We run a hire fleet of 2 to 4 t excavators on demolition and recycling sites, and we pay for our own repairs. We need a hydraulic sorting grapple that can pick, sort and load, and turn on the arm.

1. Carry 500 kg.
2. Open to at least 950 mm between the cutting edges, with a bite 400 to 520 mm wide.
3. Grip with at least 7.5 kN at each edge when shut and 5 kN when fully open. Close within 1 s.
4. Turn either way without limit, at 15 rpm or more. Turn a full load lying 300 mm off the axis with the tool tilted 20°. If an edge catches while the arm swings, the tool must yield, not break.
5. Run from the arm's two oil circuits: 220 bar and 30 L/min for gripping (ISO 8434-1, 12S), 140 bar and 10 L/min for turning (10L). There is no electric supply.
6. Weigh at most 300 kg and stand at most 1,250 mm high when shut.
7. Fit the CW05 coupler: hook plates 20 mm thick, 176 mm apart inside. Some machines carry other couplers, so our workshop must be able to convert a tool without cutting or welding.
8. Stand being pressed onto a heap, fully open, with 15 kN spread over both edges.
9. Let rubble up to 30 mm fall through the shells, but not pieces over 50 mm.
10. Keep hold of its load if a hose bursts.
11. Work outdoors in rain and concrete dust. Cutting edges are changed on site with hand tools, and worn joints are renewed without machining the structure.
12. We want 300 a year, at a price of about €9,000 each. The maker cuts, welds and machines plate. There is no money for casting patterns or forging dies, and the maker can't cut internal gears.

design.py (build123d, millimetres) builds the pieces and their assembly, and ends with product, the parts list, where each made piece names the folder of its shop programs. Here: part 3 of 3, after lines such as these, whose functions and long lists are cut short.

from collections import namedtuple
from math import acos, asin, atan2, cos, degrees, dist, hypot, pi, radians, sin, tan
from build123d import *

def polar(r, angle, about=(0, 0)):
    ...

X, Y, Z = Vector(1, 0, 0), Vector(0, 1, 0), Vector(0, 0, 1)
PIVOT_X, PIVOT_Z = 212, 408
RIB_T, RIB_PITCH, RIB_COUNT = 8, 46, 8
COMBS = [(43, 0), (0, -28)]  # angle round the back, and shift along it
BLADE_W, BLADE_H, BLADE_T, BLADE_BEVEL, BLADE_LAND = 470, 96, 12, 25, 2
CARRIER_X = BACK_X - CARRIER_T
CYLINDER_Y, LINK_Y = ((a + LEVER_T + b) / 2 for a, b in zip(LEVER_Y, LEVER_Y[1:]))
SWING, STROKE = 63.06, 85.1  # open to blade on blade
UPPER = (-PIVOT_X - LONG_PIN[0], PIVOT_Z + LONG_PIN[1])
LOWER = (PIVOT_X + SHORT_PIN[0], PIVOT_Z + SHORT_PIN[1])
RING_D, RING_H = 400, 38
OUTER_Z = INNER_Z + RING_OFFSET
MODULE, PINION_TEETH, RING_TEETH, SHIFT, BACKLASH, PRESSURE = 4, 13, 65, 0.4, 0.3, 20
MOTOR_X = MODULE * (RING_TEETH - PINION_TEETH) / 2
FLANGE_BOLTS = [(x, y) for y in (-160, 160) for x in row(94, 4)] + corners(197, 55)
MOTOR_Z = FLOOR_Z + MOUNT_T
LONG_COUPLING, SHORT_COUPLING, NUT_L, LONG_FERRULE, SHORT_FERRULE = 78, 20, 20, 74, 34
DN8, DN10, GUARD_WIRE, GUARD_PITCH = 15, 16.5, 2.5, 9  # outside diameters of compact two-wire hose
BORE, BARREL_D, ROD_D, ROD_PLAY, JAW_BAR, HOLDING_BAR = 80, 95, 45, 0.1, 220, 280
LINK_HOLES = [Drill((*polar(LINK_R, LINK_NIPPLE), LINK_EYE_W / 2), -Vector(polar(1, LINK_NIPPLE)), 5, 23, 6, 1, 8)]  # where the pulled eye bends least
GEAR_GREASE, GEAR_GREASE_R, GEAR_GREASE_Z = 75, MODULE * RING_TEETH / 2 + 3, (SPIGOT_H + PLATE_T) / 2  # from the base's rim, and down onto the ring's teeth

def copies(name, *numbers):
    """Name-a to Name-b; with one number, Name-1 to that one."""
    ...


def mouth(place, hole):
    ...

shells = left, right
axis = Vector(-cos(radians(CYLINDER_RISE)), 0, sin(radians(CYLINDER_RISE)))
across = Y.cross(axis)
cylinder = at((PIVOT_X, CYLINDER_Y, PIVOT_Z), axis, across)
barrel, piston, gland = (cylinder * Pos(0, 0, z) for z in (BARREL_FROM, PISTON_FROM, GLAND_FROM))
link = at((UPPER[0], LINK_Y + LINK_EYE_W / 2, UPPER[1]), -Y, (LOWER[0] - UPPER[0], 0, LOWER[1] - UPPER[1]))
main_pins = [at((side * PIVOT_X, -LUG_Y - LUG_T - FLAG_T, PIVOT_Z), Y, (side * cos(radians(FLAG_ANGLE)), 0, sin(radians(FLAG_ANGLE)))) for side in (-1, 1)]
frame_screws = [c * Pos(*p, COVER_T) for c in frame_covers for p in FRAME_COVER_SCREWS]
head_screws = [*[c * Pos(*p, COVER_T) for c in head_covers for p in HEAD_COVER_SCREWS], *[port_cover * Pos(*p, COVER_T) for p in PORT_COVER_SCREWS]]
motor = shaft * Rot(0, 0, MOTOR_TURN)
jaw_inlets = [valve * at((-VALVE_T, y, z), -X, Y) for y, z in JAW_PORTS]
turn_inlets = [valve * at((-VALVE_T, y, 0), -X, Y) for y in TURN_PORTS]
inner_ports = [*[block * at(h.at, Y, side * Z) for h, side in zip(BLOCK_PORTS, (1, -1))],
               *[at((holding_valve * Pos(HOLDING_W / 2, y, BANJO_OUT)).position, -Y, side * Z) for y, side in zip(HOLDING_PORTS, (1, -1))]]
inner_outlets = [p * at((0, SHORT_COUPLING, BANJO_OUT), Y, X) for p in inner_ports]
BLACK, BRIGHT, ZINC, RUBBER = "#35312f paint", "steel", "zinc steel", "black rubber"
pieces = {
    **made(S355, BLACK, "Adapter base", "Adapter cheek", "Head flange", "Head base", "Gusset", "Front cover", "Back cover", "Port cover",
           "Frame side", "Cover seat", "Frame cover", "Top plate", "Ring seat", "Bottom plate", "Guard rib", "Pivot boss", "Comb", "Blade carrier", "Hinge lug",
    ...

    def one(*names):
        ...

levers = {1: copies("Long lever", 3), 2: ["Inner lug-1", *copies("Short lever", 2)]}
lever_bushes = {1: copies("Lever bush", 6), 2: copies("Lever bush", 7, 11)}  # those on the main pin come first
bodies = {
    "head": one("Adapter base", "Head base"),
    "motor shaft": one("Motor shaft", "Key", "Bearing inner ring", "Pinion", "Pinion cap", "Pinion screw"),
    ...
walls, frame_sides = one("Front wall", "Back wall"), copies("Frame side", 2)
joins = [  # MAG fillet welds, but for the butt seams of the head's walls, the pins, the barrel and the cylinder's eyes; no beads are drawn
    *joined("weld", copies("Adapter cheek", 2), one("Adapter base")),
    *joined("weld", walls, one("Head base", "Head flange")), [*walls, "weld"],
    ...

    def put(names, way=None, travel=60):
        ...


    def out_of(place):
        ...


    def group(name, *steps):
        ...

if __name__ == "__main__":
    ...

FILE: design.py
    def shell_group(name, k):
        place = shells[k - 1]
        outward, side = place.x_axis.direction, place.y_axis.direction
        slanted = outward * cos(radians(COMBS[0][0])) + Z * sin(radians(COMBS[0][0]))
        return group(name, put(f"Shell tube-{k}"), put(levers[k], Y, 300), put(f"Hinge lug-{2 * k - 1}", -side, 120), put(f"Hinge lug-{2 * k}", side, 120),
                     put(copies("Rib", RIB_COUNT * (k - 1) + 1, RIB_COUNT * k), outward, 100), put(f"Comb-{2 * k - 1}", slanted), put(f"Comb-{2 * k}", outward),
                     put(f"Blade carrier-{k}", outward), put(f"Shell side-{2 * k - 1}", -side), put(f"Shell side-{2 * k}", side),
                     put(lever_bushes[k], -Y, 25), put(f"Lug bush-{2 * k - 1}", -side, 30), put(f"Lug bush-{2 * k}", side, 30),
                     put(f"Blade-{k}", outward), put(copies("Blade bolt", 5 * k - 4, 5 * k), -outward), put(copies("Blade nut", 5 * k - 4, 5 * k), outward, 30))

    def pin_steps(k, name, travel):
        return [put(f"@{name}", -Y, travel), put(f"Flag screw-{k}", -Y, 25)]

    def main_pin_steps(k):
        return [put(copies("Shim", 2 * k - 1, 2 * k), -Z, 80), *pin_steps(k, f"main pin {k}", 310), put(f"Disc spring-{k}", Y, 35), put(f"Castle nut-{k}", Y, 30), put(f"Split pin-{k}", -main_pins[k - 1].x_axis.direction, 50)]

    def cover_steps(name, first, way):
        screws = copies("Frame screw", len(frame_screws)) + copies("Head screw", len(head_screws))
        return [put(name, way), put(copies("Cover washer", first, first + 3), way, 10), put(screws[first - 1:first + 3], way, 30)]

    def elbow_steps(*numbers):
        return [step for k in numbers for step in (put(f"Short coupling-{k}", out_of(inner_ports[k - 1]), 15), put(f"Short hose end-{k}", out_of(inner_outlets[k - 1]), 15))]

    order = [  # The weldments are painted, and their seats bored, before anything is pressed or screwed into them; the steps run on without that break
        group("adapter", put("Adapter base-1"), put(copies("Adapter cheek", 2), Z)),
        *[group(name, put(pin), put(f"Pin flag-{k}", -Y, 15))
          for k, (name, pin) in enumerate((("main pin 1", "Main pin-1"), ("main pin 2", "Main pin-2"), ("upper pin", "Upper pin-1"), ("lower pin", "Lower pin-1")), 1)],
        group("gland", put("Gland-1"), put("Rod seal-1", axis, 35), put("Wiper-1", axis, 15), put("Guide bush-1", -axis, 30), put("Gland O-ring-1", -axis, 30)),
        group("rod", put("Piston rod-1"), put("Cylinder eye-2", axis), put("Eye bush-3", Y, 30), put("Eye bush-4", -Y, 30), put("Grease nipple-8", across, 15),
              put("@gland", -axis, 215), put("Rod O-ring-1", -axis, 60), put("Piston-1", -axis, 65), put("Piston lock screw-1", across, 30),
              put("Piston seal-1", -axis, 40), put("Wear ring-1", -axis, 15), put("Wear ring-2", axis, 15)),
        group("cap", put("Cylinder cap-1"), put("Cylinder eye-1", -axis), put("Cylinder port-1", across, 20)),
        # The barrel is honed while it is still open at both ends: after its port is welded on, and before its cap is
        group("cylinder", put("Barrel-1"), put("Cylinder port-2", across, 20), put("@cap", -axis, 30),
              put("Eye bush-1", -Y, 30), put("Eye bush-2", Y, 30), put("Grease nipple-7", across, 15), put("@rod", axis, 210), put("Gland lock screw-1", across, 15)),
        group("holding valve", put("Holding valve-1"), put("Cylinder pipe-1", -axis, 15), put("Cylinder banjo-1", -axis, 15)),
        group("link", put("Link-1"), put(copies("Link bush", 2), -Y, 45), put("Grease nipple-5", out_of(mouth(link, LINK_HOLES[0])), 15)),
        shell_group("left shell", 1), shell_group("right shell", 2),
        group("left shell with cylinder", put("@left shell"), put("@cylinder", -axis, 100), put("@link", Z, 200), *pin_steps(3, "upper pin", 155)),
        group("pinion", put("Pinion-1"), put(one("Bearing outer ring", "Bearing inner ring"), Z, 20)),
        group("slew drive", put(one("Motor", "Motor shaft")), put("Key-1", X, 15), put(copies("Banjo", 2), motor.y_axis.direction, 15), put("Motor mount-1", -Z, 65),
              put("@pinion", -Z), put("Pinion cap-1", -Z, 15), put("Pinion screw-1", -Z, 30)),
        group("valve block", put("Valve block-1"), put("Valve plug-1", Y, 15), put(copies("Face seal", 2), X, 10), put(copies("Pipe coupling", 2), Z, 15)),
        group("stem", put("Union stem-1"), put(copies("Stem plug", 2), Z, 15)),
        group("union", put("Union housing-1"), put("Union guide ring-1", -Z, 45), *[put(f"Union seal-{k}", Z, 75) for k in (1, 2, 3)], put("Union guide ring-2", Z, 25),
              put("@stem", Z, 200), put("@valve block", -X, 20), put(copies("Valve screw", 2), -X, 75)),
        group("head", put("Head base-1"), put("Front wall-1", Z), put("Back wall-1", Z), *[put(f"Weld nut-{k}", -out_of(p), 15) for k, p in enumerate(head_screws, 1)],
              put("Head flange-1", Z), put(copies("Gusset", 2), -X),
              put(one("Slew outer ring", "Slew inner ring"), -Z), put(copies("Ring screw", 12), -Z), put("Slew seal-1", -Z, 20), put("Grease nipple-9", Vector(polar(1, 105)), 15),
              put("Gear nipple-1", Vector(polar(1, GEAR_GREASE)), 15), put("@slew drive", Z, 250), put(copies("Motor screw", 2), Z, 200), put("@union", Z, 270), put("Union cover-1", Z, 100), put(copies("Union screw", 3), Z, 200),
              put(copies("Motor pipe", 2), Z, 100), put("Relief cartridge-1", -Y, 110), put(copies("Jaw coupling", 2), -X, 75), put(copies("Slew coupling", 2), -X, 75)),
        put("Top plate-1"), put("Ring seat-1", Z, 20), put(frame_sides, -Z),
        put("Cover seat-1", -Y, 25), put("Cover seat-2", Y, 25), put(copies("Pivot boss", 2), -Y, 45), put(copies("Pivot boss", 3, 4), Y, 45), put("Bottom plate-1", -Z, 20),
        put(copies("Guard rib", 2), -Z, 20), put(copies("Pivot bush", 2), -Y, 45), put(copies("Pivot bush", 3, 4), Y, 45), put(copies("Grease nipple", 4), Z, 15),
        put("@head", Z, 45), put(copies("Seat screw", 6), -Z, 40), put(copies("Plate screw", 6), -Z, 300), put("Block screw-1", -Z, 280),
        group("connection block", put("Connection block-1"), put(copies("Face seal", 3, 4), Z, 10), *elbow_steps(1, 2)),
        {"put": ["@connection block"], "path": [[0, 0, -14], [-360, 0, 0]]}, put(copies("Stem screw", 2), -Z, 280),
        {"put": ["@left shell with cylinder"], "path": [[-95, 0, 30], [0, 0, 48], [-420, 0, 0]]}, *main_pin_steps(1),
        {"put": ["@holding valve"], "path": [across * 13, [400, 0, 0]]}, *elbow_steps(3, 4),
        put("@right shell", X, 150), *main_pin_steps(2), *pin_steps(4, "lower pin", 90), put("Grease nipple-6", -Y, 25),
        *cover_steps("Frame cover-1", 1, -Y), *cover_steps("Frame cover-2", 5, Y), *cover_steps("Front cover-1", 9, -Y), *cover_steps("Back cover-1", 13, Y),
        *cover_steps("Port cover-1", 17, -X), put(copies("Jaw hose end", 2), -X, 20), put(copies("Slew hose end", 2), -X, 20),
        put("@adapter", Z, 20), put(copies("Lock washer", 12), Z, 10), put(copies("Flange bolt", 12), Z, 65),
        *[{"put": [f"{n}-{k}"], "path": [[0, 0, -25], [x / 2, y / 2, 0]]} for k, (x, y) in enumerate(FLANGE_BOLTS, 1) for n in ("Flange washer", "Flange nut")],
    ]

    # ---- Hoses
    def hose_loop(start, end, out, lead):
        """A hose from the frame to the barrel: a straight lead from each end, and a half circle."""
        over = end - start - out * out.dot(end - start)
        crown = (start + end) / 2 + out * (lead + over.length / 2)
        return {"d": DN8, "finish": RUBBER, "through": [["frame", start, out], ["frame", crown, over.normalized()], ["barrel", end, -out]]}

    def guarded_hose(d, points):
        """A supply hose, and the wire spiral that guards it."""
        path = Edge.make_spline([Vector(p) for p in points], [-X, -X], scale=False)
        stations = round(path.length / GUARD_PITCH) * 3
        core, guard, side = [], [], Z
        for k in range(stations + 1):
            point, way = path.position_at(k / stations), path.tangent_at(k / stations)
            side = (side - way * side.dot(way)).normalized()
            out = side.rotate(Axis((0, 0, 0), way), 120 * k)
            guard.append(["head", point + out * (d + GUARD_WIRE) / 2, (way * GUARD_PITCH + way.cross(out) * pi * (d + GUARD_WIRE)).normalized()])
            if k % 15 == 0 and k < stations - 8 or k == stations:
                core.append(["head", point, way])
        return [{"d": d, "finish": RUBBER, "through": core}, {"d": GUARD_WIRE, "finish": "#8d8782 paint", "through": guard}]

    def oil_at(place, length):
        return (place * Pos(0, 0, length)).position

    COILS = [[(-317, -58, 720), (-343, -90, 681), (-352, -135, 638), (-344, -180, 599), (-312, -220, 557), (-255, -232, 511), (-168, -228, 469), (-77, -214, 443),
              (16, -198, 435), (99, -180, 447), (172, -158, 479), (220, -126, 519), (244, -70, 548), (250, 30, 544), (235, 135, 515), (130, 185, 490)],
             [(-325, -30, 728), (-358, -75, 678), (-367, -135, 626), (-358, -197, 580), (-325, -238, 536), (-260, -250, 489), (-172, -248, 450), (-83, -238, 426),
              (9, -224, 425), (90, -206, 452), (159, -182, 492), (201, -147, 533), (224, -90, 563), (232, 20, 560), (210, 128, 540), (100, 165, 515)],
             [(-331, 0, 722), (-372, -50, 682), (-386, -110, 640), (-380, -180, 587), (-346, -234, 523), (-256, -242, 465), (-168, -236, 411), (-77, -226, 379),
              (15, -212, 369), (97, -196, 388), (168, -180, 425), (220, -158, 477), (250, -112, 527), (263, -40, 556), (270, 50, 545), (252, 155, 505), (140, 210, 465)],
             [(-320, 20, 751), (-360, -30, 731), (-368, -90, 703), (-342, -152, 673), (-292, -195, 637), (-224, -220, 602), (-129, -228, 572), (-42, -226, 556),
              (50, -212, 557), (137, -180, 567), (197, -135, 579), (230, -70, 585), (238, 10, 580), (212, 125, 562), (110, 160, 540)]]
    inlets = [turn_inlets[0], *jaw_inlets, turn_inlets[1]]
    supply = [[oil_at(p, LONG_COUPLING + NUT_L + LONG_FERRULE), *coil] for p, coil in zip(inlets, COILS)]
    ends = [oil_at(p, NUT_L + SHORT_FERRULE) for p in inner_outlets]
    # Hydraulic supply, from the excavator's valves; there is nothing electric.
    #   Jaws, 220 bar, 30 L/min: two DN10 hoses, valve block, union housing, stem, connection block, two DN8 hoses, holding valve, cylinder (105 kN after friction).
    #   The holding valve keeps the jaws shut until the opening line has pressure, and gives way at 280 bar; the excavator's shut valve holds the slew.
    #   Slew, 140 bar, 10 L/min: two DN8 hoses, valve block with its 170 bar two-way relief, two pipes, motor (190 Nm, 95 rpm).
    cables = [
        *[line for d, points in zip((DN8, DN10, DN10, DN8), supply) for line in guarded_hose(d, points)],  # EN 857 2SC; their arm ends, DKOS 12S and DKOL 10L, aren't drawn
        # The cylinder's hoses are ISO 11237 R19, 280 bar, least radius 55; each crosses the frame in a half circle of 65 or more, open or shut
        hose_loop(ends[0], ends[3], X, 24), hose_loop(ends[1], ends[2], -X, 8),
    ]

    upper, lower = (UPPER[0], CYLINDER_Y, UPPER[1]), (LOWER[0], LINK_Y, LOWER[1])
    product = {
        "name": "Rotating sorting grapple for 2 to 4 t excavators",
        "yearly": 300,
        "pieces": pieces, "bodies": bodies, "joins": joins,
        "joints": [
            {"name": "slew", "type": "hinge", "on": "head", "moves": "frame", "at": [0, 0, OUTER_Z + RING_H / 2], "axis": Z},
            {"name": "motor", "type": "hinge", "on": "head", "moves": "motor shaft", "at": [MOTOR_X, 0, MOTOR_Z], "axis": Z},
            {"name": "cylinder swing", "type": "hinge", "on": "frame", "moves": "barrel", "at": cylinder.position, "axis": Y},
            {"name": "cylinder", "type": "slide", "on": "barrel", "moves": "rod", "at": gland.position, "axis": axis, "range": [0, STROKE]},
            {"name": "left shell", "type": "hinge", "on": "frame", "moves": "left shell", "at": [-PIVOT_X, 0, PIVOT_Z], "axis": -Y, "range": [0, SWING]},
            {"name": "right shell", "type": "hinge", "on": "frame", "moves": "right shell", "at": [PIVOT_X, 0, PIVOT_Z], "axis": Y, "range": [0, SWING]},
            {"name": "link", "type": "hinge", "on": "left shell", "moves": "link", "at": [UPPER[0], lower[1], UPPER[1]], "axis": Y},
        ],
        "loops": [{"between": ["rod", "left shell"], "at": upper, "axis": Y}, {"between": ["link", "right shell"], "at": lower, "axis": Y}],
        "couples": [{"follows": "motor", "drive": "slew", "ratio": RING_TEETH / PINION_TEETH, "between": one("Pinion", "Slew inner ring")}],
        "stops": [{"joint": "cylinder", "at": 0, "between": one("Shell tube", "Frame side")}, {"joint": "cylinder", "at": STROKE, "between": copies("Blade", 2)}],
        "drives": [{"joint": "slew", "by": one("Motor", "Motor shaft"), "rated": 900, "peak": 1100, "speed": 114},
                   {"joint": "cylinder", "by": one("Barrel", "Piston rod"), "rated": 105000, "peak": 110000, "speed": 99}],
        "tools": [  # the two shells share 500 kg
                  {"on": "Blade carrier-1", "at": [-PIVOT_X - CARRIER_X, 0, BLADE_H], "payload_kg": 250},
                  {"on": "Blade carrier-2", "at": [PIVOT_X + CARRIER_X, 0, BLADE_H], "payload_kg": 250}],
        "cables": cables, "order": order,
        "show": [{"move": {"cylinder": STROKE}, "seconds": 1.5}, {"move": {"slew": 90}, "seconds": 1.5}, {"move": {"cylinder": 0}, "seconds": 1.5}, {"move": {"slew": 0}, "seconds": 1.5}],
        "stands": False, "mounted": copies("Adapter cheek", 2), "part_of": "excavator",
        "carries": [{"on": copies("Blade carrier", 2), "newtons": 5000}],
        "spec": {"grams": 273000,
                 "work": [{"drive": "cylinder", "by": "fluid", "out": "left shell", "travel": 63, "newtons": 6.6e6, "rated": 105000}],  # 5.6 kN at each blade when open, 8.3 when shut
                 "loads": [{"in": "Barrel-1", "bar": HOLDING_BAR}],
                 "flows": [{"of": "oil", "bar": JAW_BAR, "in": oil_at(a, LONG_COUPLING), "out": oil_at(b, 0), "bore": 7} for a, b in zip(jaw_inlets, inner_outlets)]},
    }
